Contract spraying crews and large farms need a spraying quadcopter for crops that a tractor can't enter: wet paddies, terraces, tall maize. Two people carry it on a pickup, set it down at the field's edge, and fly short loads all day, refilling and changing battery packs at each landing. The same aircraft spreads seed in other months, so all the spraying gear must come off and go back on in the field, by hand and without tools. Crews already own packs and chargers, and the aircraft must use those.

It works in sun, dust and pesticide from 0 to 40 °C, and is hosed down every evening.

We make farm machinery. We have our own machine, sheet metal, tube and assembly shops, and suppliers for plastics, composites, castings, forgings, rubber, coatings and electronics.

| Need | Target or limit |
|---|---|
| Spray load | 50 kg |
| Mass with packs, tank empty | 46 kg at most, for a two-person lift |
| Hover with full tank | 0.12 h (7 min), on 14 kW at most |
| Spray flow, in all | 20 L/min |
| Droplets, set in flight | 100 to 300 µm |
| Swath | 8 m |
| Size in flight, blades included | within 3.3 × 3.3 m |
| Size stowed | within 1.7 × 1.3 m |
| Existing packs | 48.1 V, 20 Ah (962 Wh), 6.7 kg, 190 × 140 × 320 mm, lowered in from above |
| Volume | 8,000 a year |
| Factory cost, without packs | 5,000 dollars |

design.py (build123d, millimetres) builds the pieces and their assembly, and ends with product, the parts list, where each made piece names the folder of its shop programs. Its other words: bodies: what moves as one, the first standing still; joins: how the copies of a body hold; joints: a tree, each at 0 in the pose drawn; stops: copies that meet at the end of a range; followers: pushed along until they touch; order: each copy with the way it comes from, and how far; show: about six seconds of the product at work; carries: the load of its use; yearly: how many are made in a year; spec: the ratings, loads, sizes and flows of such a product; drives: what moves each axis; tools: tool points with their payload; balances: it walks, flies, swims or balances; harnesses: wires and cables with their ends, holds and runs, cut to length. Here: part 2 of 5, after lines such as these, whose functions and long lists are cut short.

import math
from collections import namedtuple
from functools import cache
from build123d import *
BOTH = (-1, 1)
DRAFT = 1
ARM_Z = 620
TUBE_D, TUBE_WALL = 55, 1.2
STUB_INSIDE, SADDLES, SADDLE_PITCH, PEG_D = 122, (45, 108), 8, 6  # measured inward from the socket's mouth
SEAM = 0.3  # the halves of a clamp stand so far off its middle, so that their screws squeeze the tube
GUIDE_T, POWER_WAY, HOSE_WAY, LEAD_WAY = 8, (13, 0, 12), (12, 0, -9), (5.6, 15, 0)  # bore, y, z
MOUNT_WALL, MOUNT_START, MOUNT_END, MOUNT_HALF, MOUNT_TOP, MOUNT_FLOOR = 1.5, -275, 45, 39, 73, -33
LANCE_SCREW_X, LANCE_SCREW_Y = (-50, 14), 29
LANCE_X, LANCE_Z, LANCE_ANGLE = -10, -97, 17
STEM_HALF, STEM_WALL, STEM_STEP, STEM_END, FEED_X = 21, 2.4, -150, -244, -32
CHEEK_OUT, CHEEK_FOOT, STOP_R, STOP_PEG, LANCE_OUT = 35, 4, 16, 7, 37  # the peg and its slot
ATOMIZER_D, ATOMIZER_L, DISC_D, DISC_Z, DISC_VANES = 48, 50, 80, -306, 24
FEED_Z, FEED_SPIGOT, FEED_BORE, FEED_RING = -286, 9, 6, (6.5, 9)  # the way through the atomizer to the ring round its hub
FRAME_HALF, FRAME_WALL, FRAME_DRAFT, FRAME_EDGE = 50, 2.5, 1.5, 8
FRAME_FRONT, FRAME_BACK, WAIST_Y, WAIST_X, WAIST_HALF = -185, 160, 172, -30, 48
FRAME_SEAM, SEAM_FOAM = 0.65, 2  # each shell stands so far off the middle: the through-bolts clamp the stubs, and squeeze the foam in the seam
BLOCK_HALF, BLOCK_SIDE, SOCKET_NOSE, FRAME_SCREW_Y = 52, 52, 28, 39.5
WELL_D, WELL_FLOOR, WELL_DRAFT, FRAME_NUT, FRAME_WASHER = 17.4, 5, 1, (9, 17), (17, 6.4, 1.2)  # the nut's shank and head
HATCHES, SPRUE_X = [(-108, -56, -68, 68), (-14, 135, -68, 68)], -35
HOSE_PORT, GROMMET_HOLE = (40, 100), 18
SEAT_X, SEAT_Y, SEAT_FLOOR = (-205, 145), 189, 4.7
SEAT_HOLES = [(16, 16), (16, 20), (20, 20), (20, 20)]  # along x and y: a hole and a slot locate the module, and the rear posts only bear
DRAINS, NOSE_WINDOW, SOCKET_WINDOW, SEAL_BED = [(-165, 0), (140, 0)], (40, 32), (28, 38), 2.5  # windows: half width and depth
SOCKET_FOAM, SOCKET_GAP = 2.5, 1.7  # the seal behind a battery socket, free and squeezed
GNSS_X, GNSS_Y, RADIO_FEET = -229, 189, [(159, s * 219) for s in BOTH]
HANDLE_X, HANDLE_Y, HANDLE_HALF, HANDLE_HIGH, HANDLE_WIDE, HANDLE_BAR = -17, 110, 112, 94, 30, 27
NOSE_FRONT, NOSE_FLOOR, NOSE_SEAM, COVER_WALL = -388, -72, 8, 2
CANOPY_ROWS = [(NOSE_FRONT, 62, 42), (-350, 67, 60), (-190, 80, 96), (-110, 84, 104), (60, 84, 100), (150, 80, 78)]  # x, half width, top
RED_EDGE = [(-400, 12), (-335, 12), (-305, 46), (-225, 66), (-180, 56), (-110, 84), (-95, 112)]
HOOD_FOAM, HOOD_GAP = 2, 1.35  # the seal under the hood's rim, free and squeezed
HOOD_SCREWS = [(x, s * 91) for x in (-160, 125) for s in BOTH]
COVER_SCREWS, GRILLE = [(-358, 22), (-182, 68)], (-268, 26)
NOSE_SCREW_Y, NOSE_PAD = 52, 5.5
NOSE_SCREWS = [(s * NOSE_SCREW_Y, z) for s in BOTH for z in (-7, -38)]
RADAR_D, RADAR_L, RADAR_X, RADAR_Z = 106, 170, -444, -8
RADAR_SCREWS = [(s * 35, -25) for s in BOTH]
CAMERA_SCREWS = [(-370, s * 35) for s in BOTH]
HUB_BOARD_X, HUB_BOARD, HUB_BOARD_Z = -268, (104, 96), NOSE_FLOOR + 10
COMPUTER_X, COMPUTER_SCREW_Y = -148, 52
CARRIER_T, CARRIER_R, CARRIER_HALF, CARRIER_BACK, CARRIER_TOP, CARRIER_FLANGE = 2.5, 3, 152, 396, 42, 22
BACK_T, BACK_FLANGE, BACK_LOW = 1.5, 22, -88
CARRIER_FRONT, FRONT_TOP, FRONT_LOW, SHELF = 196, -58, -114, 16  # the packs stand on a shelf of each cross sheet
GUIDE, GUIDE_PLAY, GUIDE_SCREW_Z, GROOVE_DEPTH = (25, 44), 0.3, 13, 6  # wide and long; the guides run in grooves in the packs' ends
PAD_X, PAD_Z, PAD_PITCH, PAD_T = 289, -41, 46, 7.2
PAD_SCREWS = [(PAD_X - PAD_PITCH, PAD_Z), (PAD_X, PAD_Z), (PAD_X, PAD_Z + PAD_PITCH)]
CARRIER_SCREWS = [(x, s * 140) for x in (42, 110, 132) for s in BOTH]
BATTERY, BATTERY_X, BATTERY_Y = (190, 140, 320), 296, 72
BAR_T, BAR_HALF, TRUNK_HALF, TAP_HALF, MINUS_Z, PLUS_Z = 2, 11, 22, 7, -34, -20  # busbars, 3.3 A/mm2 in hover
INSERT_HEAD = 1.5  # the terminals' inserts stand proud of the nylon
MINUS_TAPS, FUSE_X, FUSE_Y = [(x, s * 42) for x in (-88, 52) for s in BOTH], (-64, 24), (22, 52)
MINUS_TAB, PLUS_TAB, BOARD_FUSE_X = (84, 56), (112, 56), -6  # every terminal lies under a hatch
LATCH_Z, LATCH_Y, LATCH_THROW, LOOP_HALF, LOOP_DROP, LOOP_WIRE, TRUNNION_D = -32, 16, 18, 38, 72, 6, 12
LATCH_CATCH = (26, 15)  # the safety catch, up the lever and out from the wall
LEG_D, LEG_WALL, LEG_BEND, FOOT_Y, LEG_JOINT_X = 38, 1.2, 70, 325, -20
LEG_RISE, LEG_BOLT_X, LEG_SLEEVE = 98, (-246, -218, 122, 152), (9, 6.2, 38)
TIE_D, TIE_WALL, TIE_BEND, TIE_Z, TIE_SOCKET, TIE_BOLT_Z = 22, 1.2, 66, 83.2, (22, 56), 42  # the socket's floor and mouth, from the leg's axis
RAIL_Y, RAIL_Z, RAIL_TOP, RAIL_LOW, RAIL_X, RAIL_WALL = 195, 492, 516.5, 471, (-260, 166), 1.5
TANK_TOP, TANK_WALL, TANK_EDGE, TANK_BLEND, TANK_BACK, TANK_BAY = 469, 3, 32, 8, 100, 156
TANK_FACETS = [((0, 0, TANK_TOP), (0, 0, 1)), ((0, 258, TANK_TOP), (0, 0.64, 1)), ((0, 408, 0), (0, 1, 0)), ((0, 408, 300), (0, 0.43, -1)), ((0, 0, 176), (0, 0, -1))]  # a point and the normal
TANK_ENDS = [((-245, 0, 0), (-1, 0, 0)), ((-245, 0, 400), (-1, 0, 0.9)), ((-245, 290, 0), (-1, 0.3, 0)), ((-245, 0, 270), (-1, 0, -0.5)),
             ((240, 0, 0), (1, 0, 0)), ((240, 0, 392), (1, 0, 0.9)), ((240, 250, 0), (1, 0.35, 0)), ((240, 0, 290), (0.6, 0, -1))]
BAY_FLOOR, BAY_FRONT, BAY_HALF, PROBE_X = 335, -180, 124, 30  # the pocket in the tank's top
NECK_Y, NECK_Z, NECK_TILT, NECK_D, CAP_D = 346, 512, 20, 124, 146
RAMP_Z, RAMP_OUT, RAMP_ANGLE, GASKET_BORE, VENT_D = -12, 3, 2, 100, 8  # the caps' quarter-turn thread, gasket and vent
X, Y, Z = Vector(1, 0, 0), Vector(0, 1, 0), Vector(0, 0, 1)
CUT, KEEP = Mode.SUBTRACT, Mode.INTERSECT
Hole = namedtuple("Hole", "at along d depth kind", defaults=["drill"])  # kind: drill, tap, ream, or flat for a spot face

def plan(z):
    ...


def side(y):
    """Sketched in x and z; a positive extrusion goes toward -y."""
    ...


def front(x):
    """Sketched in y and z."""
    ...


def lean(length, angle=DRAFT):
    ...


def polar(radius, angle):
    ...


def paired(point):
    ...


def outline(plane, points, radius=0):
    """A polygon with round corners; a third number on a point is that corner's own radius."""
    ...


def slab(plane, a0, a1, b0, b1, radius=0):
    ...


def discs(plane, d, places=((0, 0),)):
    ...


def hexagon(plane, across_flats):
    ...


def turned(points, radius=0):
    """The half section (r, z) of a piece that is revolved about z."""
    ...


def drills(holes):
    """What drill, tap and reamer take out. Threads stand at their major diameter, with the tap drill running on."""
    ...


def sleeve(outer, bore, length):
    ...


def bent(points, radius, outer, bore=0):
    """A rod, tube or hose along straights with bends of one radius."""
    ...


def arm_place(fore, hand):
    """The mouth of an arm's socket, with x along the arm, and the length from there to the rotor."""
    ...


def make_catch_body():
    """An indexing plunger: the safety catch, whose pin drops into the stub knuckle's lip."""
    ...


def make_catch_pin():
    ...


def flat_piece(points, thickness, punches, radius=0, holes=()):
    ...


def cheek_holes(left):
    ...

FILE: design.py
@cache
def cheek_moulding():
    """One side of the fork that hangs under the mount; its foot follows the draft of the mount's floor."""
    a, b = LANCE_SCREW_X
    with BuildPart() as part:
        extrude(outline(side(-STEM_HALF), [(a + 7, MOUNT_FLOOR - 1, 1), (b - 7, MOUNT_FLOOR - 1, 1), (b - 7, LANCE_Z, 1), (a + 20, LANCE_Z, 1), (a + 7, -62, 10)]), 11, taper=2)
        extrude(outline(side(-STEM_HALF - 11), [(a + 10, MOUNT_FLOOR - 4), (b - 10, MOUNT_FLOOR - 4), (b - 10, LANCE_Z + 3), (a + 22, LANCE_Z + 3), (a + 10, -61.5, 7)], 2), -7.5, taper=2, mode=CUT)
        extrude(discs(side(-STEM_HALF), 58, [(LANCE_X, LANCE_Z)]), 4, taper=0.6)
        extrude(discs(side(-STEM_HALF - 4), 56, [(LANCE_X, LANCE_Z)]), 9, taper=-2, mode=CUT)
        with BuildSketch(side(-STEM_HALF)) as slot, Locations((LANCE_X, LANCE_Z)):
            SlotArc(Edge.make_circle(STOP_R, start_angle=180.4, end_angle=179.6 + LANCE_OUT), STOP_PEG + 0.3)
        extrude(slot.sketch, 4, taper=-DRAFT, mode=CUT)
        loft([slab(side(-y), a - 7 + lean(y), b + 7 - lean(y), MOUNT_FLOOR - CHEEK_FOOT + lean(y, 0.5), MOUNT_FLOOR + lean(y)) for y in (STEM_HALF, CHEEK_OUT)])
    return part.part


def make_cheek_left(machined=True):
    with BuildPart() as part:
        add(cheek_moulding())
        if machined:
            add(drills(cheek_holes(True)), mode=CUT)
    return part.part


def make_cheek_right(machined=True):
    with BuildPart() as part:
        mirror(cheek_moulding(), Plane.XZ)
        if machined:
            add(drills(cheek_holes(False)), mode=CUT)
    return part.part


def make_lance_knob():
    """One holds the bolt's head and one the nut: turning either squeezes the fork onto the stem."""
    with BuildPart() as part:
        revolve(turned([(0, 0), (25, 0), (24.9, 9), (22.6, 9), (22, 3), (0, 3)]))
        extrude(slab(plan(2), -1.8, 1.8, -23.5, 23.5, 1), 12, taper=2)
        extrude(discs(plan(2), 17), 12.5, taper=2)
        extrude(hexagon(plan(4), 10.05), 11, taper=-0.5, mode=CUT)
        extrude(discs(plan(0), 6.3), 4, taper=-DRAFT, mode=CUT)
    return part.part


def make_atomizer_motor():
    """Its end shield leads the liquid from a side port into a gallery, and out through a ring round the disc's hub."""
    r, end, (near, far) = ATOMIZER_D / 2, STEM_END - ATOMIZER_L, FEED_RING
    with BuildPart() as part:
        revolve(turned([(3.05, end + 15), (3.05, end - 3), (far + 1.5, end - 3), (far + 2, end), (r - 2, end), (r, end + 2), (r, end + 14), (r - 1, end + 15), (r - 1, STEM_END - 9),
                        (r, STEM_END - 8), (r, STEM_END), (9, STEM_END), (9, STEM_END + 2.7), (11, STEM_END + 2.7), (11, STEM_END + 7), (0, STEM_END + 7), (0, end + 15)]))
        revolve(turned([(near, end - 3), (far, end - 3), (far, FEED_Z - 4), (14, FEED_Z - 4), (14, FEED_Z + 4), (near, FEED_Z + 4)]), mode=CUT)
        for d, deep in ((FEED_SPIGOT, 7), (FEED_BORE, 12)):
            extrude(discs(front(-r), d, [(0, FEED_Z)]), deep, mode=CUT)
    return part.part


def flatted(plane, d, across):
    """The section of a shaft with one flat."""
    with BuildSketch(plane) as sketch:
        Circle(d / 2)
        with Locations((across, 0)):
            Rectangle(d, d, mode=CUT)
    return sketch.sketch


def make_atomizer_shaft():
    with BuildPart() as part:
        extrude(discs(plan(DISC_Z + 8), 6), STEM_END - ATOMIZER_L + 14.9 - DISC_Z - 8)
        extrude(flatted(plan(DISC_Z + 2.5), 6, 5.5), 5.5)
        extrude(discs(plan(DISC_Z + 2.5), 3), 8, mode=CUT)
    return part.part


def make_spray_disc():
    """Liquid falls round the hub, spreads as a film, and the vanes fling it off the rim."""
    r = DISC_D / 2
    with BuildPart() as part:
        revolve(turned([(0, 0), (12, 0), (r, 4), (r - 0.1, 6), (12, 2.5), (5.7, 2.5), (5.5, 8), (0, 8)]))
        vane = extrude(slab(plan(4.2), 26, r - 1, -0.7, 0.7), 3.8, taper=2, mode=Mode.PRIVATE)
        with PolarLocations(0, DISC_VANES):
            add(vane)
        leader = extrude(slab(plan(2.4), 13, 27, -0.6, 0.6), 5, taper=DRAFT, mode=Mode.PRIVATE)
        with PolarLocations(0, DISC_VANES // 2):
            add(leader)
        extrude(flatted(plan(2.5), 6.05, 5.55), 6, mode=CUT)
        extrude(discs(plan(0), 3.3), 3, mode=CUT)
    return part.part


def make_feed_valve():
    """Anti-drip valve, whose elbow plugs into the atomizer; the stem's halves close round its neck."""
    s = STEM_STEP
    with BuildPart() as part:
        revolve(turned([(3, s + 14), (6, s + 14), (6, s + 3.2), (4.5, s + 3.2), (4.5, s), (7, s), (7, s - 22), (10, s - 24), (10, s - 56), (6.5, s - 60),
                        (6.5, FEED_Z - 7, 2), (0, FEED_Z - 7), (0, FEED_Z - 4), (3, FEED_Z - 4)]))
        extrude(discs(front(4), FEED_SPIGOT, [(0, FEED_Z)]), 11)
        extrude(discs(front(0), FEED_BORE - 0.2, [(0, FEED_Z)]), 15, mode=CUT)
    return part.part


def on_arm(fore, inward, across, hand=1):
    """A point of the plan: so far inward of a socket's mouth, and so far to the arm's left."""
    p = (arm_place(fore, hand)[0] * Pos(-inward, across)).position
    return p.X, p.Y


def frame_plan():
    def meets(fore, across, x):
        (x0, y0), (x1, y1) = on_arm(fore, 0, across), on_arm(fore, 100, across)
        return x, y0 + (y1 - y0) * (x - x0) / (x1 - x0)
    near, far, h = SOCKET_NOSE, SOCKET_NOSE + BLOCK_SIDE, BLOCK_HALF
    right = [meets(-1, h, FRAME_FRONT), on_arm(-1, near, h), on_arm(-1, near, -h), on_arm(-1, far, -h), (WAIST_X - WAIST_HALF, WAIST_Y),
             (WAIST_X + WAIST_HALF, WAIST_Y), on_arm(1, far, h), on_arm(1, near, h), on_arm(1, near, -h), meets(1, -h, FRAME_BACK)]
    return right + [(x, -y) for x, y in reversed(right)]


def on_wall(k, share=0.5):
    """A place on the frame's seam, along side k of its plan, with z pointing out of the wall and y up."""
    a, b = (Vector(*frame_plan()[n % 20]) for n in (k, k + 1))
    return Plane(a + (b - a) * share, x_dir=a - b, z_dir=Z.cross(b - a)).location


def wall_holes(places, spots, d):
    return [Hole(tuple((p * Pos(x, y, -lean(abs(y), FRAME_DRAFT))).position), -Plane(p).z_dir, d, 10) for p in places for x, y in spots]


SOCKETS = [Pos(0, 0, -ARM_Z) * arm_place(fore, hand)[0] for fore in BOTH for hand in BOTH]
FRAME_SCREWS = [on_arm(fore, s, k * FRAME_SCREW_Y, hand) for fore in BOTH for hand in BOTH for s in SADDLES for k in BOTH]
SIDE_COVERS, SIDE_COVER_SCREWS = [on_wall(k) for k in (3, 5, 13, 15)], [(-42, 20), (-42, -20), (42, 20), (42, -20)]
CORNER_BARS, CORNER_BAR_SCREWS = [on_wall(k, share) for k, share in ((16, 0.36), (2, 0.64), (12, 0.64), (6, 0.36))], [(0, 24), (0, -24)]
LATCHES, LATCH_SCREWS = [on_wall(14), on_wall(4)], [(0, 22), (0, -12)]
SOCKET_FLANGE, SOCKET_FIXINGS = 4, [(s * BATTERY_Y + k * 36.5, z) for s in BOTH for k in BOTH for z in (22, -22)]
WALL_FIXINGS = [(LATCHES, LATCH_SCREWS, 6), ([on_wall(19)], NOSE_SCREWS, 6),  # for inserts; the rest for thread-forming screws
                (SIDE_COVERS, SIDE_COVER_SCREWS, 2.8), (CORNER_BARS, CORNER_BAR_SCREWS, 2.8), ([on_wall(9)], SOCKET_FIXINGS, 2.8)]
WALL_HOLES = [hole for fixing in WALL_FIXINGS for hole in wall_holes(*fixing)]


@cache
def frame_body(inset=0):
    """The upper half of the frame."""
    with BuildSketch() as shape:
        add(outline(plan(0), frame_plan(), 12))
        if inset:
            offset(amount=-inset)
    with BuildPart() as part:
        extrude(shape.sketch, FRAME_HALF - inset, taper=FRAME_DRAFT)
        fillet(part.faces().sort_by(Axis.Z)[-1].edges(), FRAME_EDGE - inset)
        nose = revolve(outline(plan(0), [(-2 * inset, 0), (-2 * inset, 35 - inset), (-SOCKET_NOSE - 6, 42 - inset), (-SOCKET_NOSE - 6, 0)]), Axis.X, 180, mode=Mode.PRIVATE)
        with Locations(*SOCKETS):
            add(nose)
    return part.part


@cache
def frame_shell():
    """What both halves share: the skin, two saddles for each stub, and ribs across the deck."""
    deck = FRAME_HALF - 1
    with BuildPart() as ribs:
        for s, reach in zip(SADDLES, (BLOCK_HALF - 1, FRAME_SCREW_Y)):
            saddle = extrude(slab(plan(0), -s - 1.6, -s + 1.6, -reach, reach), deck, taper=-0.5, mode=Mode.PRIVATE)
            with Locations(*SOCKETS):
                add(saddle)
        for s in BOTH:
            extrude(slab(plan(deck - 9), FRAME_FRONT - 20, FRAME_BACK, s * 76 - 1, s * 76 + 1), 9, taper=-2)
        extrude(slab(plan(deck - 8), -126, -124, -200, 200), 8, taper=-2)
        for places, spots, d in WALL_FIXINGS:  # lands behind the walls
            for x in {x for x, _ in spots}:
                land = extrude(slab(side(0), x - d - 0.5, x + d + 0.5, -6.2, 2, 2), -deck, taper=-FRAME_DRAFT, mode=Mode.PRIVATE)
                with Locations(*places):
                    add(land)
        with BuildSketch():  # the posts round the screw wells have flats for the ribs
            with Locations(*FRAME_SCREWS):
                RegularPolygon(WELL_D / 2 + 1.8, 8, major_radius=False, rotation=22.5)
        extrude(amount=deck, taper=-WELL_DRAFT)
        add(frame_body(FRAME_WALL / 2), mode=KEEP)
    with BuildPart() as part:
        add(frame_body())
        add(frame_body(FRAME_WALL), mode=CUT)
        add(ribs.part)
        seat = extrude(discs(front(1), TUBE_D), -STUB_INSIDE - 2, mode=Mode.PRIVATE)
        with Locations(*SOCKETS):
            add(seat, mode=CUT)
        split(bisect_by=plan(FRAME_SEAM))
    return part.part


def saddle_ribs(saddle):
    """Two more ribs for the saddle on which the rotor's lift bears: the outer one above, the inner one below. They keep it to 12 MPa at full thrust."""
    with BuildPart() as part:
        for x in (-saddle - SADDLE_PITCH, SADDLE_PITCH - saddle):
            extrude(slab(plan(12), x - 1.3, x + 1.3, -FRAME_SCREW_Y, FRAME_SCREW_Y), FRAME_HALF - 13, taper=-0.5)
        extrude(discs(front(0), TUBE_D), -STUB_INSIDE, mode=CUT)
    return [socket * part.part for socket in SOCKETS]


def screw_wells():
    with BuildPart() as part:
        extrude(discs(plan(WELL_FLOOR), WELL_D, FRAME_SCREWS), FRAME_HALF, taper=-WELL_DRAFT)
        extrude(discs(plan(0), FRAME_NUT[0] + 0.1, FRAME_SCREWS), WELL_FLOOR, taper=-DRAFT)
    return part.part


def make_frame_nut():
    """A closed sleeve nut. The screw's washer comes down on its shank, so the nylon takes only the squeeze that clamps the stub."""
    r, head, shank = FRAME_NUT[0] / 2, FRAME_NUT[1] / 2, 2 * WELL_FLOOR - 0.3
    with BuildPart() as part:
        revolve(turned([(3, -shank), (r, -shank), (r, 0), (head, 0), (head, 1.2), (4.5, 1.6), (4, 4), (0, 4), (0, 0), (3, 0)]))
        extrude(hexagon(plan(4), 5), -3, mode=CUT)
    return part.part


def make_frame_washer():
    return sleeve(*FRAME_WASHER)


def make_well_cap():
    r = WELL_D / 2 + lean(FRAME_HALF - WELL_FLOOR - 3, WELL_DRAFT)
    with BuildPart() as part:
        revolve(turned([(0, 0), (r + 0.2, 0), (r, -6), (r - 1.2, -6), (r - 1.2, -1.2), (0, -1.2)]))
    return part.part


@cache
def seam_seals():
    """The four lengths of foam strip in the seam, from one stub to the next."""
    with BuildPart() as part:
        for inset, mode in ((0, Mode.ADD), (FRAME_WALL, CUT)):
            extrude(frame_body(inset).faces().sort_by(Axis.Z)[0], SEAM_FOAM / 2, both=True, mode=mode)
        for socket in SOCKETS:
            extrude(slab(Plane(socket), -10, 1, -TUBE_D / 2, TUBE_D / 2), SEAM_FOAM, both=True, mode=CUT)
    return part.solids()


def make_front_seal():
    return seam_seals().sort_by(Axis.X)[0]


def make_back_seal():
    return seam_seals().sort_by(Axis.X)[-1]


def make_side_seal():
    return seam_seals().sort_by(Axis.Y)[0]


def make_stub_seal():
    """A foam collar 8 thick, drawn nearly as the socket's mouth squeezes it."""
    r = TUBE_D / 2
    with BuildPart() as part:
        revolve(turned([(r, 0), (r + 5.5, 0), (r + 6.5, 4), (r, 4)]))
    return part.part


SEATS, PEGS = [(x, s * SEAT_Y) for x in SEAT_X for s in BOTH], [on_arm(fore, SADDLES[1], 0, hand) for fore in BOTH for hand in BOTH]
PEG_Z = FRAME_WALL - FRAME_HALF
HANDLE_SCREWS = [(HANDLE_X + k * (HANDLE_HALF - HANDLE_BAR / 2), s * (HANDLE_Y + 12)) for s in BOTH for k in BOTH]
COMPUTER_SCREWS = [(COMPUTER_X, s * COMPUTER_SCREW_Y) for s in BOTH]
GNSS_SCREWS = [(GNSS_X + k * 14, s * (GNSS_Y + k * 14)) for s in BOTH for k in BOTH]
FRAME_TOP_HOLES, FRAME_BOTTOM_HOLES = ([hole for hole in WALL_HOLES if s * hole.at[2] > 0] for s in (1, -1))


def make_frame_top(machined=True):
    with BuildPart() as part:
        add(frame_shell())
        for x, y in HANDLE_SCREWS:  # a rib takes each handle bolt's pull to the side wall
            extrude(slab(plan(FRAME_HALF - 12), x + 6.4, x + 8, *sorted((math.copysign(76, y), math.copysign(179 if x < 0 else 197, y)))), 11, taper=-2)
        add(saddle_ribs(SADDLES[0]))
        notch = extrude(slab(plan(20), -SADDLES[1] - 4, -SADDLES[1] + 4, -3.5, 3.5), 15, taper=DRAFT, mode=Mode.PRIVATE)  # for a radio antenna's lead
        add([socket * notch for socket in SOCKETS[2:]], mode=CUT)
        add(screw_wells(), mode=CUT)
        for places, d, bore, deep in ((HOOD_SCREWS, 10, 5, 7), (HANDLE_SCREWS, 14, 6.6, 6), (RADIO_FEET, 16, 9, 8), (COMPUTER_SCREWS + GNSS_SCREWS, 7.5, 2.8, 11)):
            extrude(discs(plan(FRAME_HALF - deep), d, places), deep - 1, taper=-2)
            extrude(discs(plan(FRAME_HALF), bore, places), -deep, mode=CUT)
        extrude(discs(plan(FRAME_HALF), 12, paired((GNSS_X, GNSS_Y))), -FRAME_WALL, mode=CUT)
        for hatch in HATCHES:
            extrude(slab(plan(FRAME_HALF - 4), *hatch, 14), 5, taper=3, mode=CUT)
        if machined:
            add(drills(FRAME_TOP_HOLES), mode=CUT)
    return part.part


INSULATOR_SCREWS = [(x, s * 40) for x in (-44, 35) for s in BOTH]


def frame_windows():
    """Notches for the cables to the nose, and for the tabs of the battery sockets."""
    with BuildPart() as part:
        extrude(slab(plan(0), FRAME_FRONT - 5, FRAME_FRONT + 9, -NOSE_WINDOW[0], NOSE_WINDOW[0]), -NOSE_WINDOW[1], taper=3)
        for s in BOTH:
            extrude(slab(plan(0), FRAME_BACK - 12, FRAME_BACK + 5, s * BATTERY_Y - SOCKET_WINDOW[0], s * BATTERY_Y + SOCKET_WINDOW[0]), -SOCKET_WINDOW[1], taper=3)
    return part.part


def make_frame_bottom(machined=True):
    with BuildPart() as part:
        mirror(frame_shell(), Plane.XY)
        add([rib.mirror(Plane.XY) for rib in saddle_ribs(SADDLES[1])])
        add(screw_wells().mirror(Plane.XY), mode=CUT)
        for places, d, bore, deep in ((CARRIER_SCREWS, 12, 6, 6), (INSULATOR_SCREWS, 7.5, 2.8, 7)):
            extrude(discs(plan(deep - FRAME_HALF), d, places), 1 - deep, taper=-2)
            extrude(discs(plan(-FRAME_HALF), bore, places), deep, mode=CUT)
        for z, wall, high, mode in ((1 - FRAME_HALF, 1.8, 8.5, Mode.ADD), (-FRAME_HALF, 0, 7.5, CUT)):  # blind cups for the seat posts
            with BuildSketch(plan(z)):
                for at, (a, b) in zip(SEATS, SEAT_HOLES):
                    with Locations(at):
                        SlotOverall(b + 2 * wall, a + 2 * wall, rotation=90) if b > a else Circle(a / 2 + wall)
            extrude(amount=high, taper=DRAFT, mode=mode)
        extrude(discs(plan(-FRAME_HALF), VENT_D, DRAINS), FRAME_WALL, mode=CUT)
        extrude(discs(plan(-FRAME_HALF), GROMMET_HOLE, paired(HOSE_PORT)), FRAME_WALL, mode=CUT)
        extrude(discs(plan(-TUBE_D / 2 - 0.2), PEG_D + 4, PEGS), -21, taper=-0.5)
        extrude(discs(plan(PEG_Z), PEG_D - 0.06, PEGS), 21, mode=CUT)
        add(frame_windows(), mode=CUT)
        if machined:
            add(drills(FRAME_BOTTOM_HOLES), mode=CUT)
    return part.part


def grommet(wall):
    r, w = GROMMET_HOLE / 2, wall
    with BuildPart() as part:
        revolve(turned([(HOSE_WAY[0] / 2, -2.5), (r - 0.5, -2.5), (r + 0.8, 0), (r, 0), (r, w), (r + 3, w), (r + 3, w + 2.5, 2), (HOSE_WAY[0] / 2, w + 2.5)]))
    return part.part


def make_hose_grommet():
    return grommet(FRAME_WALL)


def make_bracket_grommet():
    return grommet(BRACKET_T)


def wall_ridge():
    """The frame's side as a fitting meets it: it falls away from the seam by the draft."""
    with BuildPart() as part:
        extrude(outline(front(0), [(0, 0), (60, -lean(60, FRAME_DRAFT)), (60, -20), (-60, -20), (-60, -lean(60, FRAME_DRAFT))]), 90, both=True)
    return part.part


def make_side_cover():
    with BuildPart() as part:
        extrude(outline(plan(-1), [(-50, -30), (0, -35), (50, -30), (50, 30), (0, 35), (-50, 30)], 7), 3, taper=0.6)
        extrude(slab(plan(2), -32, 32, -2, 2, 1.5), 1.2, taper=15)
        add(wall_ridge(), mode=CUT)
        extrude(discs(plan(-1), 4.5, SIDE_COVER_SCREWS), 5, taper=-DRAFT, mode=CUT)
    return part.part


def make_lashing_eye():
    """An eye strap under the two outer screws of each side cover."""
    ends = [(0, y) for _, y in SIDE_COVER_SCREWS[:2]]
    with BuildPart() as part:
        add(bent([(0, -13.5, 0), (0, -13.5, 11), (0, 13.5, 11), (0, 13.5, 0)], 7, 3.5))
        for _, y in ends:
            extrude(slab(plan(0), -4.5, 4.5, y * 0.55, y * 1.25, 4), 1)
        extrude(discs(plan(0), 4, ends), 1, mode=CUT)
    return part.part


def make_corner_bar():
    """A ribbed fender on each corner."""
    with BuildPart() as part:
        extrude(slab(plan(-1.5), -13, 13, -46, 46, 4), 15.5, taper=DRAFT)
        for low, high in ((-43, -14), (-12, -1), (1, 12), (14, 43)):
            extrude(slab(plan(14), -10.5, 10.5, low, high, 2), -12, taper=DRAFT, mode=CUT)
        for y in range(-32, 33, 16):  # buttresses toward the arm
            loft([slab(plan(-1.5), 11.5, 21, y - 1.1, y + 1.1), slab(plan(8), 11.5, 13.2, y - 0.9, y + 0.9)])
        add(wall_ridge(), mode=CUT)
        extrude(discs(plan(-1), 4.5, CORNER_BAR_SCREWS), 5, taper=-DRAFT, mode=CUT)
    return part.part


def make_radio_antenna():
    with BuildPart() as part:
        revolve(turned([(0, -8), (4, -8), (4, 0), (13, 0), (13, 30), (12, 32), (11, 92, 2), (0, 92)]))
    return part.part


def make_gnss_antenna():
    with BuildPart() as part:
        revolve(turned([(0, 0), (26, 0), (26, 5), (15.5, 5), (15.5, 24), (14.5, 26), (13.5, 82, 2), (0, 82)]))
        extrude(discs(plan(0), 4.5, [(14, 14), (-14, -14)]), 5, mode=CUT)
    return part.part


def handle_arch(y, inset=0):
    a, b, top, i = HANDLE_HALF - inset, HANDLE_HALF - HANDLE_BAR + inset, HANDLE_HIGH - inset, inset
    under, foot = HANDLE_HIGH - HANDLE_BAR + inset, 1.5 * inset
    return outline(side(y), [(-a, foot, 2), (-b, foot, 2), (-b, 42 + i / 2), (-50 - i / 2, under), (50 + i / 2, under), (b, 42 + i / 2), (b, foot, 2), (a, foot, 2),
                             (a, 56 - i / 2), (58 - i / 2, top), (-58 + i / 2, top), (-a, 56 - i / 2)], 12)


HANDLE_HOLES = [Hole((s * (HANDLE_HALF - HANDLE_BAR / 2), -12, 0), Z, 6.6, 6) for s in BOTH]


def make_handle(machined=True):
    with BuildPart() as pockets:
        extrude(handle_arch(0, 3), HANDLE_WIDE - 3, taper=0.5)
        for x in (-72, -36, 0, 36, 72):
            extrude(slab(side(0), x - 0.9, x + 0.9, 30, HANDLE_HIGH), HANDLE_WIDE, taper=-0.5, mode=CUT)
    with BuildPart() as part:
        extrude(handle_arch(0), HANDLE_WIDE, taper=0.5)
        fillet(part.faces().sort_by(Axis.Y)[0].edges(), 1.5)
        add(pockets.part, mode=CUT)
        if machined:
            add(drills(HANDLE_HOLES), mode=CUT)
    return part.part


def canopy(grow=0, low=NOSE_SEAM):
    """The skin of hood and red cover, grown or shrunk by a wall."""
    sections = []
    for k, (x, half, top) in enumerate(CANOPY_ROWS):
        w, t, foot = half + grow - lean(top - 16 - NOSE_SEAM, 3), top + grow, half + grow + lean(NOSE_SEAM - low, 3)
        sections.append(outline(front(x), [(-foot, low, 0), (foot, low, 0), (w, t - 16 - grow / 2), (w - 22 - grow / 2, t), (22 + grow / 2 - w, t), (-w, t - 16 - grow / 2)], 12 + grow))
    a, b = NOSE_FRONT + 2.5 - grow, CANOPY_ROWS[-1][0] - 2.5 + grow
    with BuildPart() as part:
        loft(sections, ruled=True)
        extrude(outline(side(100), [(a - lean(10, 3), NOSE_SEAM - 10), (b + lean(10, 3), NOSE_SEAM - 10), (b - lean(110, 3), NOSE_SEAM + 110), (a + lean(110, 3), NOSE_SEAM + 110)]), 200, mode=KEEP)
    return part.part


def under_hood(gap=HOOD_GAP):
    """What lies below the hood's rim: the nose in front, the frame behind."""
    with BuildPart() as part:
        extrude(slab(plan(NOSE_SEAM + gap), -500, 300, -200, 200), -60)
        add(frame_body(-gap))
    return part.part


def make_hood_seal():
    with BuildPart() as part:
        add(canopy())
        add(canopy(-COVER_WALL, NOSE_SEAM - 2), mode=CUT)
        add(under_hood(HOOD_FOAM), mode=KEEP)
        add(frame_body(), mode=CUT)
    return part.part


def canopy_side(x, z, hand, grow=0):
    """A place on the canopy's flank, with z pointing out of it."""
    (x0, w0, _), (x1, w1, _) = next(pair for pair in zip(CANOPY_ROWS, CANOPY_ROWS[1:]) if pair[1][0] > x)
    flare = (w1 - w0) / (x1 - x0)
    return Plane((x, hand * (w0 + flare * (x - x0) + grow - lean(z - NOSE_SEAM, 3)), z), x_dir=(1, hand * flare, 0), z_dir=(-flare, hand, lean(1, 3)))


COVER_PLACES = [canopy_side(x, z, hand, COVER_WALL + 0.1) for x, z in COVER_SCREWS for hand in BOTH]
HOOD_HOLES = [*[Hole((x, y, FRAME_HALF + HOOD_GAP), Z, 4.5, 4) for x, y in HOOD_SCREWS], *[Hole(tuple(p.origin - p.z_dir * COVER_WALL), -p.z_dir, 2.3, 9) for p in COVER_PLACES]]
RED_COVER_HOLES = [Hole(tuple(p.origin), -p.z_dir, 3.3, 4) for p in COVER_PLACES]


def hood_hollow():
    with BuildPart() as part:
        add(canopy(-COVER_WALL, NOSE_SEAM - 2))
        for x, y, z in [p.origin for p in COVER_PLACES]:  # lands for the red cover's screws
            extrude(slab(plan(z - 4), x - 3.2, x + 3.2, y - 8.5, y + 8.5, 2), 60, taper=-DRAFT, mode=CUT)
    return part.part


def make_hood(machined=True):
    with BuildPart() as part:
        add(canopy())
        for x, y in HOOD_SCREWS:
            extrude(slab(plan(FRAME_HALF + HOOD_GAP), x - 8, x + 8, *sorted((y * 0.8, y * 1.08)), 4), 3, taper=3)
        add(hood_hollow(), mode=CUT)
        add(under_hood(), mode=CUT)
        if machined:
            add(drills(HOOD_HOLES), mode=CUT)
    return part.part


def make_hood_grille():
    with BuildPart() as part:
        extrude(slab(plan(0), -36, 36, -9, 9, 4), 1.5, taper=3)
        for y in (-6, -2, 2, 6):
            extrude(slab(plan(1.5), -32, 32, y - 0.9, y + 0.9), 1.2, taper=10)
    return part.part


def under_red_cover():
    with BuildPart() as part:
        extrude(outline(side(200), [(-500, -50, 0), (-500, RED_EDGE[0][1], 0), *RED_EDGE[1:], (300, RED_EDGE[-1][1], 0), (300, -50, 0)], 8), 400)
    return part.part


def make_red_cover(machined=True):
    with BuildPart() as part:
        add(canopy(COVER_WALL + 0.1))
        add(canopy(0.1, NOSE_SEAM - 2), mode=CUT)
        add(under_red_cover(), mode=CUT)
        if machined:
            add(drills(RED_COVER_HOLES), mode=CUT)
    return part.part


def corners(size, margin=6, at=(0, 0)):
    return [(at[0] + i * (size[0] / 2 - margin), at[1] + k * (size[1] / 2 - margin)) for i in BOTH for k in BOTH]


def nose_body(inset=0):
    i, bed = inset, NOSE_WINDOW[0] + 5
    with BuildPart() as part:
        extrude(outline(plan(NOSE_SEAM), [(NOSE_FRONT + 2 + i, -64 + i), (FRAME_FRONT - 14, -80 + i), (FRAME_FRONT - i, -66 + i / 2), (FRAME_FRONT - i, 66 - i / 2), (FRAME_FRONT - 14, 80 - i),
                                          (NOSE_FRONT + 2 + i, 64 - i)], 9 - i), NOSE_FLOOR + i - NOSE_SEAM, taper=0.6)
        fillet(part.faces().sort_by(Axis.Z)[0].edges(), 7 - i)
        extrude(slab(plan(NOSE_SEAM), FRAME_FRONT - SEAL_BED - i, FRAME_FRONT + 1, -bed, bed), NOSE_FLOOR - NOSE_SEAM, taper=-0.6, mode=CUT)  # the seal's bed
    return part.part


def make_nose_seal():
    """Foam round the cables' window between nose and frame."""
    half, deep = NOSE_WINDOW
    with BuildPart() as part:
        extrude(slab(front(0), -half - 4, half + 4, -NOSE_SEAM - deep - 5, 0), 5)
        extrude(slab(front(0), -half, half, -NOSE_SEAM - deep, 0), 5, mode=CUT)
        split(bisect_by=Plane((SEAL_BED + 0.3, 0, 0), z_dir=(-1, 0, -lean(1, 2))))  # as the frame's wall squeezes it
    return part.part


def nose_window():
    with BuildPart() as part:
        extrude(slab(plan(NOSE_SEAM), FRAME_FRONT - 9, FRAME_FRONT + 5, -NOSE_WINDOW[0], NOSE_WINDOW[0]), -NOSE_SEAM - NOSE_WINDOW[1], taper=3)
    return part.part


LEAD_PORT, PLUG_END = (-338, 44), 58
NOSE_HOLES = [*[Hole((FRAME_FRONT, y, z), -X, 5.5, NOSE_PAD + 2) for y, z in NOSE_SCREWS], *[Hole((NOSE_FRONT + 2, y, z), X, 5.5, 5) for y, z in RADAR_SCREWS],
              Hole((NOSE_FRONT + 2, 0, -12), X, 16, 5), *[Hole((x, y, NOSE_FLOOR), Z, 4.5, 4) for x, y in CAMERA_SCREWS],
              Hole((CAMERA_SCREWS[0][0], 0, NOSE_FLOOR), Z, 16, 4), Hole((*LEAD_PORT, NOSE_FLOOR), Z, 16, 4), Hole((FRAME_FRONT - 14, 0, NOSE_FLOOR), Z, 4.5, 4)]  # the last is a drain


def make_nose(machined=True):
    posts = corners(HUB_BOARD, at=(HUB_BOARD_X, 0))
    with BuildPart() as hollow:
        add(nose_body(2.5))
        for s in BOTH:  # the back wall is thick from the screws to the corners
            extrude(slab(plan(NOSE_SEAM), FRAME_FRONT - NOSE_PAD, FRAME_FRONT, s * (NOSE_SCREW_Y - 9), s * 80), NOSE_FLOOR - NOSE_SEAM, taper=-0.6, mode=CUT)
    with BuildPart() as part:
        add(nose_body())
        add(hollow.part, mode=CUT)
        add(nose_window(), mode=CUT)
        extrude(discs(plan(HUB_BOARD_Z), 6.5, posts), -8.5, taper=-DRAFT)
        extrude(discs(plan(HUB_BOARD_Z), 2.3, posts), -8.7, taper=0.5, mode=CUT)
        if machined:
            add(drills(NOSE_HOLES), mode=CUT)
    return part.part


def make_module_socket():
    """M12 power socket; z = 0 is the outside of the nose's floor."""
    with BuildPart() as part:
        revolve(turned([(0, -12), (8, -12), (8, -5.5), (10.5, -5.5), (10.5, -2.5), (8, -2.5), (8, 12), (6, 12), (6, 3), (0, 3)]))
    return part.part


def make_socket_nut():
    with BuildPart() as part:
        extrude(hexagon(plan(0), 19), 3)
        extrude(discs(plan(0), 16), 3, mode=CUT)
    return part.part


def make_module_plug():
    with BuildPart() as part:
        revolve(turned([(0, 3), (6, 3), (6, 12), (9, 12), (9, 24), (8, 25), (8, 46), (5, PLUG_END), (0, PLUG_END)]))
    return part.part


def make_radar():
    with BuildPart() as part:
        extrude(discs(side(0), RADAR_D, [(RADAR_X, RADAR_Z)]), RADAR_L / 2, both=True)
        fillet(part.edges().filter_by(GeomType.CIRCLE), 9)
        extrude(slab(front(NOSE_FRONT + 2), -55, 55, -42, 6, 8), -45)
        extrude(discs(front(NOSE_FRONT + 2), 5, RADAR_SCREWS), -12, mode=CUT)
    return part.part


def make_camera_unit():
    """Forward and downward cameras with the terrain radar, in one sealed case."""
    with BuildPart() as part:
        extrude(outline(side(0), [(-432, NOSE_FLOOR - 8), (-400, NOSE_FLOOR), (-352, NOSE_FLOOR), (-352, NOSE_FLOOR - 56), (-420, NOSE_FLOOR - 56), (-432, NOSE_FLOOR - 44)], 5), 58, both=True)
        extrude(slab(front(-432), -34, 34, NOSE_FLOOR - 41, NOSE_FLOOR - 13, 5), -5)
        extrude(discs(front(-437), 18, [(0, NOSE_FLOOR - 27)]), -6)
        extrude(discs(front(-443), 12, [(0, NOSE_FLOOR - 27)]), 2, mode=CUT)
        extrude(discs(plan(NOSE_FLOOR - 56), 18, [(-400, 34)]), -6)
        extrude(slab(plan(NOSE_FLOOR - 56), -412, -360, -48, 14, 6), -8, taper=10)
        extrude(discs(plan(NOSE_FLOOR), 4, CAMERA_SCREWS), -10, mode=CUT)
    return part.part

def make_flight_computer():
    with BuildPart() as part:
        extrude(slab(plan(0), -30, 30, -44, 44, 5), 28)
        extrude(slab(plan(0), -9, 9, -COMPUTER_SCREW_Y - 7, COMPUTER_SCREW_Y + 7, 5), 3)
        extrude(discs(plan(0), 4.5, [(0, s * COMPUTER_SCREW_Y) for s in BOTH]), 3, mode=CUT)
    return part.part


def circuit_board(size):
    with BuildPart() as part:
        extrude(slab(plan(0), -size[0] / 2, size[0] / 2, -size[1] / 2, size[1] / 2), 1.6)
        extrude(discs(plan(0), 3.2, corners(size)), 1.6, mode=CUT)
    return part.part


def make_distribution_board():
    return circuit_board(HUB_BOARD)


FUSE_POSTS = [(x, s * y) for x in FUSE_X for s in BOTH for y in FUSE_Y] + [(BOARD_FUSE_X, y) for y in FUSE_Y]
MINUS_POSTS = [*MINUS_TAPS, (MINUS_TAPS[0][0], 0)]
INSULATOR_Z = 7 - FRAME_HALF


def make_busbar_insulator():
    with BuildPart() as part:
        extrude(slab(plan(INSULATOR_Z), -98, 62, -62, 62, 8), 2.5, taper=DRAFT)
        for seat, places in ((MINUS_Z, MINUS_POSTS), (PLUS_Z, FUSE_POSTS[::2]), (PLUS_Z + BAR_T, FUSE_POSTS[1::2])):
            top = seat - INSERT_HEAD
            extrude(discs(plan(top), 12, places), INSULATOR_Z + 1 - top, taper=-DRAFT)
            extrude(discs(plan(top), 6.4, places), -7, mode=CUT)
            extrude(discs(plan(top - 7), 5.6, places), INSULATOR_Z + 7 - top, taper=DRAFT, mode=CUT)
        extrude(discs(plan(INSULATOR_Z), 4.5, INSULATOR_SCREWS), 3, mode=CUT)
    return part.part


def make_terminal_insert():
    """Bar, fuse and lug are clamped on its brass head, so no nylon lies in the joint."""
    with BuildPart() as part:
        revolve(turned([(2.5, 0), (5.5, 0), (5.5, -INSERT_HEAD), (3.23, -INSERT_HEAD), (3.23, -INSERT_HEAD - 7), (2.5, -INSERT_HEAD - 7)]))
    return part.part


def make_terminal_screw():
    """Its captive conical washer is drawn pressed flat."""
    with BuildPart() as part:
        add(Pos(0, 0, 1.2) * standard("ISO4762 M5x12"))
        extrude(discs(plan(0), 11), 1.2)
    return part.part


def busbar_outline(taps, tab, on_right=()):
    """A spine along x with cross arms (x, reach). From the last tap to the sockets' tabs it carries all four rotors, and is twice as wide."""
    def flank(arms):
        points = []
        for x, reach in sorted(arms):
            points += [(x - TAP_HALF, BAR_HALF), (x - TAP_HALF, reach + 8), (x + TAP_HALF, reach + 8), (x + TAP_HALF, BAR_HALF)]
        x, reach = tab
        return [*points[1:-1], (points[-1][0], TRUNK_HALF), (x - BAR_HALF, TRUNK_HALF), (x - BAR_HALF, reach + 9), (x + BAR_HALF, reach + 9)]
    return flank([*taps, *on_right]) + [(x, -y) for x, y in reversed(flank(taps))]


MINUS_BAR = busbar_outline(MINUS_TAPS[1::2], MINUS_TAB), BAR_T, [(5.5, p) for p in MINUS_POSTS + paired(MINUS_TAB)], 3
PLUS_BAR = busbar_outline([(x, FUSE_Y[0]) for x in FUSE_X], PLUS_TAB, FUSE_POSTS[-2:-1]), BAR_T, [(5.5, p) for p in FUSE_POSTS[::2] + paired(PLUS_TAB)], 3


def make_minus_busbar():
    return flat_piece(*MINUS_BAR)


def make_plus_busbar():
    return flat_piece(*PLUS_BAR)


def make_arm_fuse():
    """ISO 8820-5 SF30: holes 30 apart."""
    with BuildPart() as part:
        extrude(slab(plan(0), -6, 6, -21, 21, 3), 1)
        extrude(slab(plan(0), -6, 6, -7, 7, 1), 7)
        extrude(discs(plan(0), 5.4, [(0, -15), (0, 15)]), 1, mode=CUT)
    return part.part


def make_board_fuse():
    return make_arm_fuse()


def make_socket_seal():
    """Foam in a groove of the socket's flange, whose floor follows the frame's wall."""
    half, deep, ridge = *SOCKET_WINDOW, wall_ridge()
    with BuildPart() as part:
        extrude(slab(front(FRAME_BACK), -half - 4, half + 4, -deep - 3.5, 13, 4), 4, both=True)
        extrude(slab(front(FRAME_BACK), -half - 1, half + 1, -deep - 0.5, 10, 1), 4, both=True, mode=CUT)
        add(on_wall(9) * Pos(0, 0, SOCKET_GAP) * ridge, mode=KEEP)
        add(on_wall(9) * Pos(0, 0, SOCKET_GAP - SOCKET_FOAM) * ridge, mode=CUT)
    return part.part


def battery_socket(hand):
    """The battery's nose plugs in from above, and puts no weight on it; two threaded tabs reach into the frame, under the busbars."""
    with BuildPart() as part:
        extrude(slab(front(FRAME_BACK), -40, 40, -43, 28, 4), SOCKET_FLANGE)
        extrude(slab(front(FRAME_BACK), -28, 28, -40, 8, 3), 36)
        add(make_socket_seal(), mode=CUT)
        extrude(slab(plan(8), FRAME_BACK + 12, FRAME_BACK + 30, -20, 20, 3), -22, mode=CUT)
        extrude(slab(plan(6), FRAME_BACK + 12, FRAME_BACK + 30, -20, 20, 3), 2, taper=-45, mode=CUT)
        for (x, y), z in ((MINUS_TAB, MINUS_Z), (PLUS_TAB, PLUS_Z)):
            at = hand * (y - BATTERY_Y)
            extrude(slab(plan(z), x - 9, FRAME_BACK, at - 9.5, at + 9.5), -3)
            extrude(discs(plan(z), 10, [(x, at)]), -9)
            extrude(discs(plan(z), 5, [(x, at)]), -9, mode=CUT)
        extrude(discs(front(FRAME_BACK), 4.5, [(y - BATTERY_Y, z) for y, z in SOCKET_FIXINGS[4:]]), SOCKET_FLANGE, mode=CUT)
    return part.part


def make_socket_left():
    return battery_socket(-1)


def make_socket_right():
    return battery_socket(1)


def make_battery():
    """z = 0 is the ledge that rests on the carrier's back shelf; two lugs rest on the front one."""
    a, b, low, groove = BATTERY[0] / 2, BATTERY[1] / 2, 4 - BATTERY[2], GUIDE[0] / 2 + GUIDE_PLAY
    nose, back = FRAME_BACK - BATTERY_X, CARRIER_BACK - BACK_T - BATTERY_X
    with BuildPart() as part:
        extrude(slab(plan(low), -a, a, -b, b, 10), -low)
        extrude(slab(plan(0), -a, back + SHELF, -b - 1, b + 1, 6), 14)
        extrude(slab(plan(9 - CARRIER_TOP), nose + 9, -a + 1, -26, 26, 3), CARRIER_TOP + 1)
        extrude(slab(plan(9 - CARRIER_TOP), nose + 12.1, nose + 29.9, -19.9, 19.9, 3), -21)
        for x, top in ((-a, FRONT_TOP - CARRIER_TOP), (a, 0)):
            extrude(slab(plan(low), x - GROOVE_DEPTH, x + GROOVE_DEPTH, -groove, groove), top - low, mode=CUT)
        extrude(outline(side(0), [(-75, 13, 0), (-58, 13, 0), (-46, 42), (46, 42), (58, 13, 0), (75, 13, 0), (58, 56), (-58, 56)], 8), 13, both=True)
        extrude(outline(side(0), [(back - 3, 1), (back - 0.1, 1), (back - 0.1, -40.1), (back + 3, -40.1), (back - 1, -52), (back - 3, -52)]), 12, both=True)  # the catch
        for s in BOTH:
            extrude(slab(plan(FRONT_TOP - CARRIER_TOP), -a - 18, 1 - a, s * 42, s * 58, 1), 24)
            with Locations((0, s * b, low / 2 - 20)):  # cooling holes
                with Locations(*[(x, 0, 19 * k) for x in (-62, -36, 36, 62) for k in range(-5, 6)]):
                    Box(11, 8, 11, mode=CUT)
                with Locations(*[(x, 0, 19 * k) for x in (-49, 49) for k in range(-5, 4)]):
                    Box(3, 8, 11, mode=CUT)
                with Locations(*[(x, 0, 9.5 * k) for x in (-10, 0, 10) for k in range(-9, 6)]):
                    Box(3.5, 6, 3.5, mode=CUT)
            with Locations(*[(a, s * 36, low / 2 - 20 + 19 * k) for k in range(-5, 4)]):
                Box(8, 12, 5, mode=CUT)
        with Locations(*[(x, y, low + 16) for x, y in corners(BATTERY, 13.8)]):  # corner bumpers
            Box(28, 28, 34)
    return part.part


CARRIER_SIDE = [(CARRIER_BACK - 5, CARRIER_TOP), (222, CARRIER_TOP), (205, -FRAME_HALF - 8), (142, -FRAME_HALF - 8), (142, -FRAME_HALF), (30, -FRAME_HALF),
                (30, -92), (135, -102), (195, -130), (CARRIER_BACK - 5, BACK_LOW)]
CATCH_WINDOW = (15, CARRIER_TOP - 56, CARRIER_TOP - 40)  # half width, bottom, top
BACK_SCREWS = [(CARRIER_BACK - 15, z) for z in (30, -23, -76)]
FRONT_SCREWS = [(CARRIER_FRONT + 15, z) for z in (FRONT_TOP - 14, FRONT_LOW + 9)]
CARRIER_BACK_HOLES, CARRIER_FRONT_HOLES = ([Hole((x, s * (CARRIER_HALF - CARRIER_T), z), Y * -s, 5.4, 4) for x, z in screws for s in BOTH] for screws in (BACK_SCREWS, FRONT_SCREWS))
BACK_SHEET, FRONT_SHEET = (CARRIER_BACK, -1, BACK_LOW, CARRIER_TOP), (CARRIER_FRONT, 1, FRONT_LOW, FRONT_TOP)  # outer face, way to the packs, bottom, top


def guide_screws(low):
    return [(s * BATTERY_Y, low + 2 + GUIDE[1] / 2 + k * GUIDE_SCREW_Z) for s in BOTH for k in BOTH]


def carrier_side(s):
    t, r, h, top = CARRIER_T, CARRIER_R, CARRIER_HALF, -FRAME_HALF
    tip = s * (h - CARRIER_FLANGE)
    with BuildPart() as part:
        extrude(outline(side(s * h), [(x, z - r - t if z == top else z) for x, z in CARRIER_SIDE]), s * t)
        extrude(outline(front(CARRIER_SIDE[5][0]), [(tip, top), (s * h, top, r + t), (s * h, top - 7), (s * (h - t), top - 7), (s * (h - t), top - t, r), (tip, top - t)]),
                CARRIER_SIDE[4][0] - CARRIER_SIDE[5][0])
        extrude(discs(plan(top), 6, CARRIER_SCREWS), -t, mode=CUT)
        extrude(discs(side(s * h), 4.5, BACK_SCREWS + FRONT_SCREWS + PAD_SCREWS), s * t, mode=CUT)
    return part.part


def make_carrier_left():
    return carrier_side(-1)


def make_carrier_right():
    return carrier_side(1)


def cross_sheet(x, way, low, top):
    """Its ends are bent toward the packs and screwed to the sides; its top is bent away from them, as a shelf."""
    t, r, h = BACK_T, CARRIER_R, CARRIER_HALF - CARRIER_T
    inner, tip, fold = x + way * t, x + way * BACK_FLANGE, top - r - t
    with BuildPart() as part:
        extrude(outline(plan(low), [(tip, h), (x, h, r + t), (x, -h, r + t), (tip, -h), (tip, t - h), (inner, t - h, r), (inner, h - t, r), (tip, h - t)]), fold - 1 - low)
        extrude(outline(side(0), [(inner, fold - 2), (inner, top, r + t), (inner - way * SHELF, top), (inner - way * SHELF, top - t), (x, top - t, r), (x, fold - 2)]), h - 7, both=True)
        extrude(discs(front(x), 4, guide_screws(low)), way * t, mode=CUT)
    return part.part


def make_carrier_back():
    with BuildPart() as part:
        add(cross_sheet(*BACK_SHEET))
        for s in BOTH:
            extrude(slab(front(CARRIER_BACK), s * BATTERY_Y - CATCH_WINDOW[0], s * BATTERY_Y + CATCH_WINDOW[0], *CATCH_WINDOW[1:]), -BACK_T, mode=CUT)
        add(drills(CARRIER_BACK_HOLES), mode=CUT)
    return part.part


def make_carrier_front():
    with BuildPart() as part:
        add(cross_sheet(*FRONT_SHEET))
        add(drills(CARRIER_FRONT_HOLES), mode=CUT)
    return part.part


def make_pack_guide():
    """Its pointed end, toward +y, finds the groove as the pack is lowered."""
    a, b, high = GUIDE[0] / 2, GUIDE[1] / 2, BATTERY_X - BATTERY[0] / 2 - CARRIER_FRONT - BACK_T + GROOVE_DEPTH - GUIDE_PLAY
    screws = [(0, s * GUIDE_SCREW_Z) for s in BOTH]
    with BuildPart() as part:
        for w, mode in ((0, Mode.ADD), (2, CUT)):
            extrude(outline(plan(0), [(w - a, w - b), (a - w, w - b), (a - w, b - 9), (a - 4 - w, b - w), (4 + w - a, b - w), (w - a, b - 9)], 3 - w), high - w, taper=0.6, mode=mode)
            if not w:
                chamfer(part.faces().sort_by(Axis.Z)[-1].edges(), 1.5)
        extrude(discs(plan(0), 7, screws), high - 1.5, taper=-0.6)
        extrude(discs(plan(0), 2.9, screws), high - 0.9, taper=0.5, mode=CUT)
    return part.part


def make_pack_pad():
    """Keeps the pack's flank off the carrier's side."""
    screws = [(0, 0), (PAD_PITCH, 0), (0, PAD_PITCH)]
    with BuildPart() as part:
        extrude(discs(plan(0), 8, screws), PAD_T, taper=4)
        for x, y in screws[1:]:
            extrude(slab(plan(0), -1.5, x + 1.5, -1.5, y + 1.5), PAD_T, taper=3)
        extrude(discs(plan(0), 2.9, screws), PAD_T - 1, taper=0.5, mode=CUT)
    return part.part


def make_press_nut():
    with BuildPart() as part:
        revolve(turned([(2, -0.1), (2.73, -0.1), (2.73, -BACK_T), (4, -BACK_T), (4, -BACK_T - 2.2), (2, -BACK_T - 2.2)]))
    return part.part


LATCH_BASE_HOLES = [*[Hole((x, y, 4), -Z, 5.5, 6) for x, y in LATCH_SCREWS], *[Hole((s * 17, LATCH_Z, LATCH_Y), X * -s, 5, 16, "ream") for s in BOTH],
                    Hole((17.2, *LATCH_CATCH), -X, 5.5, 7)]


def make_latch_base(machined=True):
    with BuildPart() as part:
        extrude(slab(plan(-1.5), -17.2, 17.2, -41, 34, 3), 5.5, taper=DRAFT)
        for x in (-14.7, -5, 5, 14.7):  # two ears carry each pin
            extrude(slab(plan(3), x - 2.2, x + 2.2, LATCH_Z - 6, LATCH_Z + 6, 1), LATCH_Y + 2.5, taper=DRAFT)
        extrude(slab(plan(3), 12.4, 17, LATCH_CATCH[0] - 6.5, LATCH_CATCH[0] + 6.5, 1.5), LATCH_CATCH[1] + 4, taper=0.5)  # takes the catch's pin
        add(wall_ridge(), mode=CUT)
        if machined:
            add(drills(LATCH_BASE_HOLES), mode=CUT)
    return part.part


LOOP_PIVOT = (LATCH_Z + LATCH_THROW, LATCH_Y - 3)  # 3 inside the lever's pivot: over centre
LATCH_LEVER_HOLES = [Hole((s * 23, *at), X * -s, d, 7) for s in BOTH for at, d in (((LATCH_Z, LATCH_Y), 5.2), (LOOP_PIVOT, TRUNNION_D + 0.2))] + [Hole((22.5, *LATCH_CATCH), -X, 8, 8, "tap")]


def latch_lever_room():
    with BuildPart() as part:
        extrude(slab(plan(4), -18, 18, -60, 47, 3), 22, taper=DRAFT)
    return part.part


def make_latch_lever(machined=True):
    with BuildPart() as part:
        extrude(slab(plan(4), -22.5, 22.5, LATCH_Z - 8, 51, 5), 25.5, taper=0.5)
        fillet(part.faces().sort_by(Axis.Z)[-1].edges(), 3)
        add(latch_lever_room(), mode=CUT)
        extrude(slab(plan(4), -19, 19, 3, 5), 23, taper=-DRAFT)  # rests on the base when shut
        if machined:
            add(drills(LATCH_LEVER_HOLES), mode=CUT)
    return part.part


LOOP_THREAD = 14
LOOP_WAY, LOOP_R = [(-LOOP_HALF, 15, 0), (-LOOP_HALF, -LOOP_DROP, 0), (LOOP_HALF, -LOOP_DROP, 0), (LOOP_HALF, 15, 0)], 8
TRUNNION_L, TRUNNION_HOLES = 2 * LOOP_HALF + 16, [Hole((s * LOOP_HALF, TRUNNION_D / 2, 0), -Y, LOOP_WIRE + 0.6, TRUNNION_D + 1) for s in BOTH]


def make_latch_trunnion():
    with BuildPart() as part:
        extrude(discs(front(0), TRUNNION_D), TRUNNION_L / 2, both=True)
        add(drills(TRUNNION_HOLES), mode=CUT)
    return part.part


def make_latch_pin():
    """ISO 8741: the grooved half bites into the base's ears."""
    with BuildPart() as part:
        revolve(turned([(0, 0), (2.2, 0), (2.54, 0.6), (2.54, 14), (2.5, 14.5), (2.5, 20), (0, 20)]))
    return part.part


def make_latch_catch_body():
    return make_catch_body()


def make_latch_catch_pin():
    return make_catch_pin()


def make_latch_spacer():
    return sleeve(16, TRUNNION_D + 0.2, 9)


def make_latch_loop():
    return bent(LOOP_WAY, LOOP_R, LOOP_WIRE)


LEG_TILT = math.degrees(math.atan2(FOOT_Y - RAIL_Y, RAIL_Z - LEG_D / 2))
LEG_DROP = math.hypot(FOOT_Y - RAIL_Y, RAIL_Z - LEG_D / 2)


def leg_way(fore):
    """Half a landing loop, flat in x and y: out of the rail, down to the foot, and up to the clamp."""
    start, shoulder, toe, heel, knee = (-175, -335, -514, -282, -192) if fore < 0 else (80, 212, 520, 262, 160)
    return [(start, 0, 0), (shoulder, 0, 0), (toe, -LEG_DROP, 0), (heel, -LEG_DROP, 0), (knee, LEG_RISE - LEG_DROP, 0), (LEG_JOINT_X + fore, LEG_RISE - LEG_DROP, 0)]


def leg_holes(fore):
    return [Hole((x, 0, s * LEG_D / 2), Z * -s, LEG_SLEEVE[0], 4) for x in LEG_BOLT_X if x * fore > 0 for s in BOTH]


def leg(fore):
    with BuildPart() as part:
        add(bent(leg_way(fore), LEG_BEND, LEG_D, LEG_D - 2 * LEG_WALL))
        add(drills(leg_holes(fore)), mode=CUT)
    return part.part


def make_front_leg():
    return leg(-1)


def make_rear_leg():
    return leg(1)


def make_leg_sleeve():
    """The bolt draws the rail's walls onto the leg, and this keeps them from crushing it."""
    return sleeve(*LEG_SLEEVE)


LEG_CLAMP_SCREWS = [(x, y) for x in (-42, 42) for y in (-30, 30)]


def clamp_half():
    with BuildPart() as part:
        revolve(outline(plan(0), [(-54, 0), (-53, 23.5), (-32, 23.5), (-30, 22), (30, 22), (32, 23.5), (53, 23.5), (54, 0)]), Axis.X, 180)
        for x, y in LEG_CLAMP_SCREWS[::2]:
            extrude(slab(plan(0), x - 8, x + 8, y - 6, 6 - y, 6), 4.5, taper=2)
        extrude(discs(front(0), LEG_D), 60, both=True, mode=CUT)
        extrude(discs(plan(0), 4.5, LEG_CLAMP_SCREWS), 5, taper=-DRAFT, mode=CUT)
        split(bisect_by=plan(SEAM))
    return part.part


def make_leg_clamp():
    with BuildPart() as rib:
        extrude(slab(plan(19.5), -30, 30, -9, 9, 8.5), 5, taper=3)
        extrude(slab(plan(19.5), -27.5, 27.5, -6.5, 6.5, 6), 5, taper=-3, mode=CUT)
    with BuildPart() as part:
        add([clamp_half(), rib.part])
    return part.part


TIE_CLAMP_HOLE = Hole((TIE_D / 2 + 4, 0, TIE_BOLT_Z), -X, 5.2, TIE_D + 9)


def make_tie_clamp(machined=True):
    """The inner half of a clamp, with the socket for the tie."""
    root, mouth = TIE_SOCKET[0] - 10, TIE_SOCKET[1]
    with BuildPart() as part:
        extrude(discs(plan(mouth), TIE_D + 7.6), root - mouth, taper=-0.6)
        extrude(discs(plan(root), TIE_D - 0.1), mouth - root, taper=-0.5, mode=CUT)
        extrude(discs(front(0), LEG_D + 2), 20, both=True, mode=CUT)
        add(clamp_half())
        if machined:
            add(drills([TIE_CLAMP_HOLE]), mode=CUT)
    return part.part


def tie_point(hand, out):
    """A point of the tie's axis, flat in x and y: so far out of a clamp, square to its landing loop."""
    down, across = polar(LEG_DROP - LEG_RISE, LEG_TILT)
    inward, drop = polar(out, LEG_TILT)
    return hand * (RAIL_Y + across - inward), RAIL_Z - down - drop, 0


TIE_KNEE = (tie_point(1, 0)[1] - TIE_Z) / polar(1, LEG_TILT)[1]
TIE_WAY = [tie_point(*at) for at in ((-1, TIE_SOCKET[0]), (-1, TIE_KNEE), (1, TIE_KNEE), (1, TIE_SOCKET[0]))]
TIE_HOLES = [Hole((*tie_point(hand, TIE_BOLT_Z)[:2], s * TIE_D / 2), Z * -s, 5.2, 4) for hand in BOTH for s in BOTH]


def make_cross_tie():
    """Keeps the landing loops from spreading, and passes under the sump, which stands on it."""
    with BuildPart() as part:
        add(bent(TIE_WAY, TIE_BEND, TIE_D, TIE_D - 2 * TIE_WALL))
        add(drills(TIE_HOLES), mode=CUT)
    return part.part


def make_tie_pad():
    with BuildPart() as part:
        revolve(slab(plan(0), -TIE_D / 2 - 3, -TIE_D / 2, -30, 30), Axis.Y, 180)
    return part.part


def tank_facets():
    """Faces that run fore and aft lean both ways from the mould's parting."""
    along = [(p, (k * lean(math.hypot(*n)), n[1], n[2])) for p, n in TANK_FACETS for k in BOTH]
    return [((x, s * y, z), (a, s * b, c)) for (x, y, z), (a, b, c) in along + TANK_ENDS for s in (BOTH if b else (1,))]


def pebble(facets, radius, inset):
    """A block cut to flat facets, with every edge rounded."""
    with BuildPart() as part:
        Box(2000, 2000, 2000)
        for point, normal in facets:
            split(bisect_by=Plane(point, z_dir=normal).offset(-radius), keep=Keep.BOTTOM)
        offset(amount=radius - inset, kind=Kind.ARC)
    return part.part


NECKS = [Pos(0, s * NECK_Y, NECK_Z) * Rot(-s * NECK_TILT, 0, 0) for s in BOTH]


def tank_bays(inset=0):
    """Room for batteries and pumps behind, and for the spray controller and the hoses on top."""
    i = inset
    with BuildPart() as behind:
        extrude(slab(front(TANK_BACK - i), -TANK_BAY - i, TANK_BAY + i, 0, 600), 200, taper=-1.5)
        fillet(behind.faces().sort_by(Axis.X)[0].edges().filter_by(Axis.Z), 14 + i)
    with BuildPart() as above:
        extrude(slab(front(BAY_FRONT - i), -BAY_HALF - i, BAY_HALF + i, BAY_FLOOR + lean(PROBE_X - BAY_FRONT) - i, 580, 30 + i), 300, taper=-DRAFT)
        fillet(above.faces().sort_by(Axis.X)[0].edges(), 14 + i)
    return behind.part, above.part


def neck_ramp():
    """One start of the neck's thread; the cap's lug rides down its underside, as far as the stop."""
    with BuildPart() as part:
        extrude(outline(front(NECK_D / 2 + RAMP_OUT), [(y, RAMP_Z + z + lean(y, RAMP_ANGLE)) for y, z in ((-30, 0), (-12.5, 0), (-12.5, -2.2), (-9.1, -2.2), (-9.1, 0), (30, 0), (30, 3), (-30, 3))]), -16, taper=-DRAFT)
        extrude(discs(plan(0), NECK_D + 2 * RAMP_OUT - 0.2), -20, mode=KEEP)
    return part.part
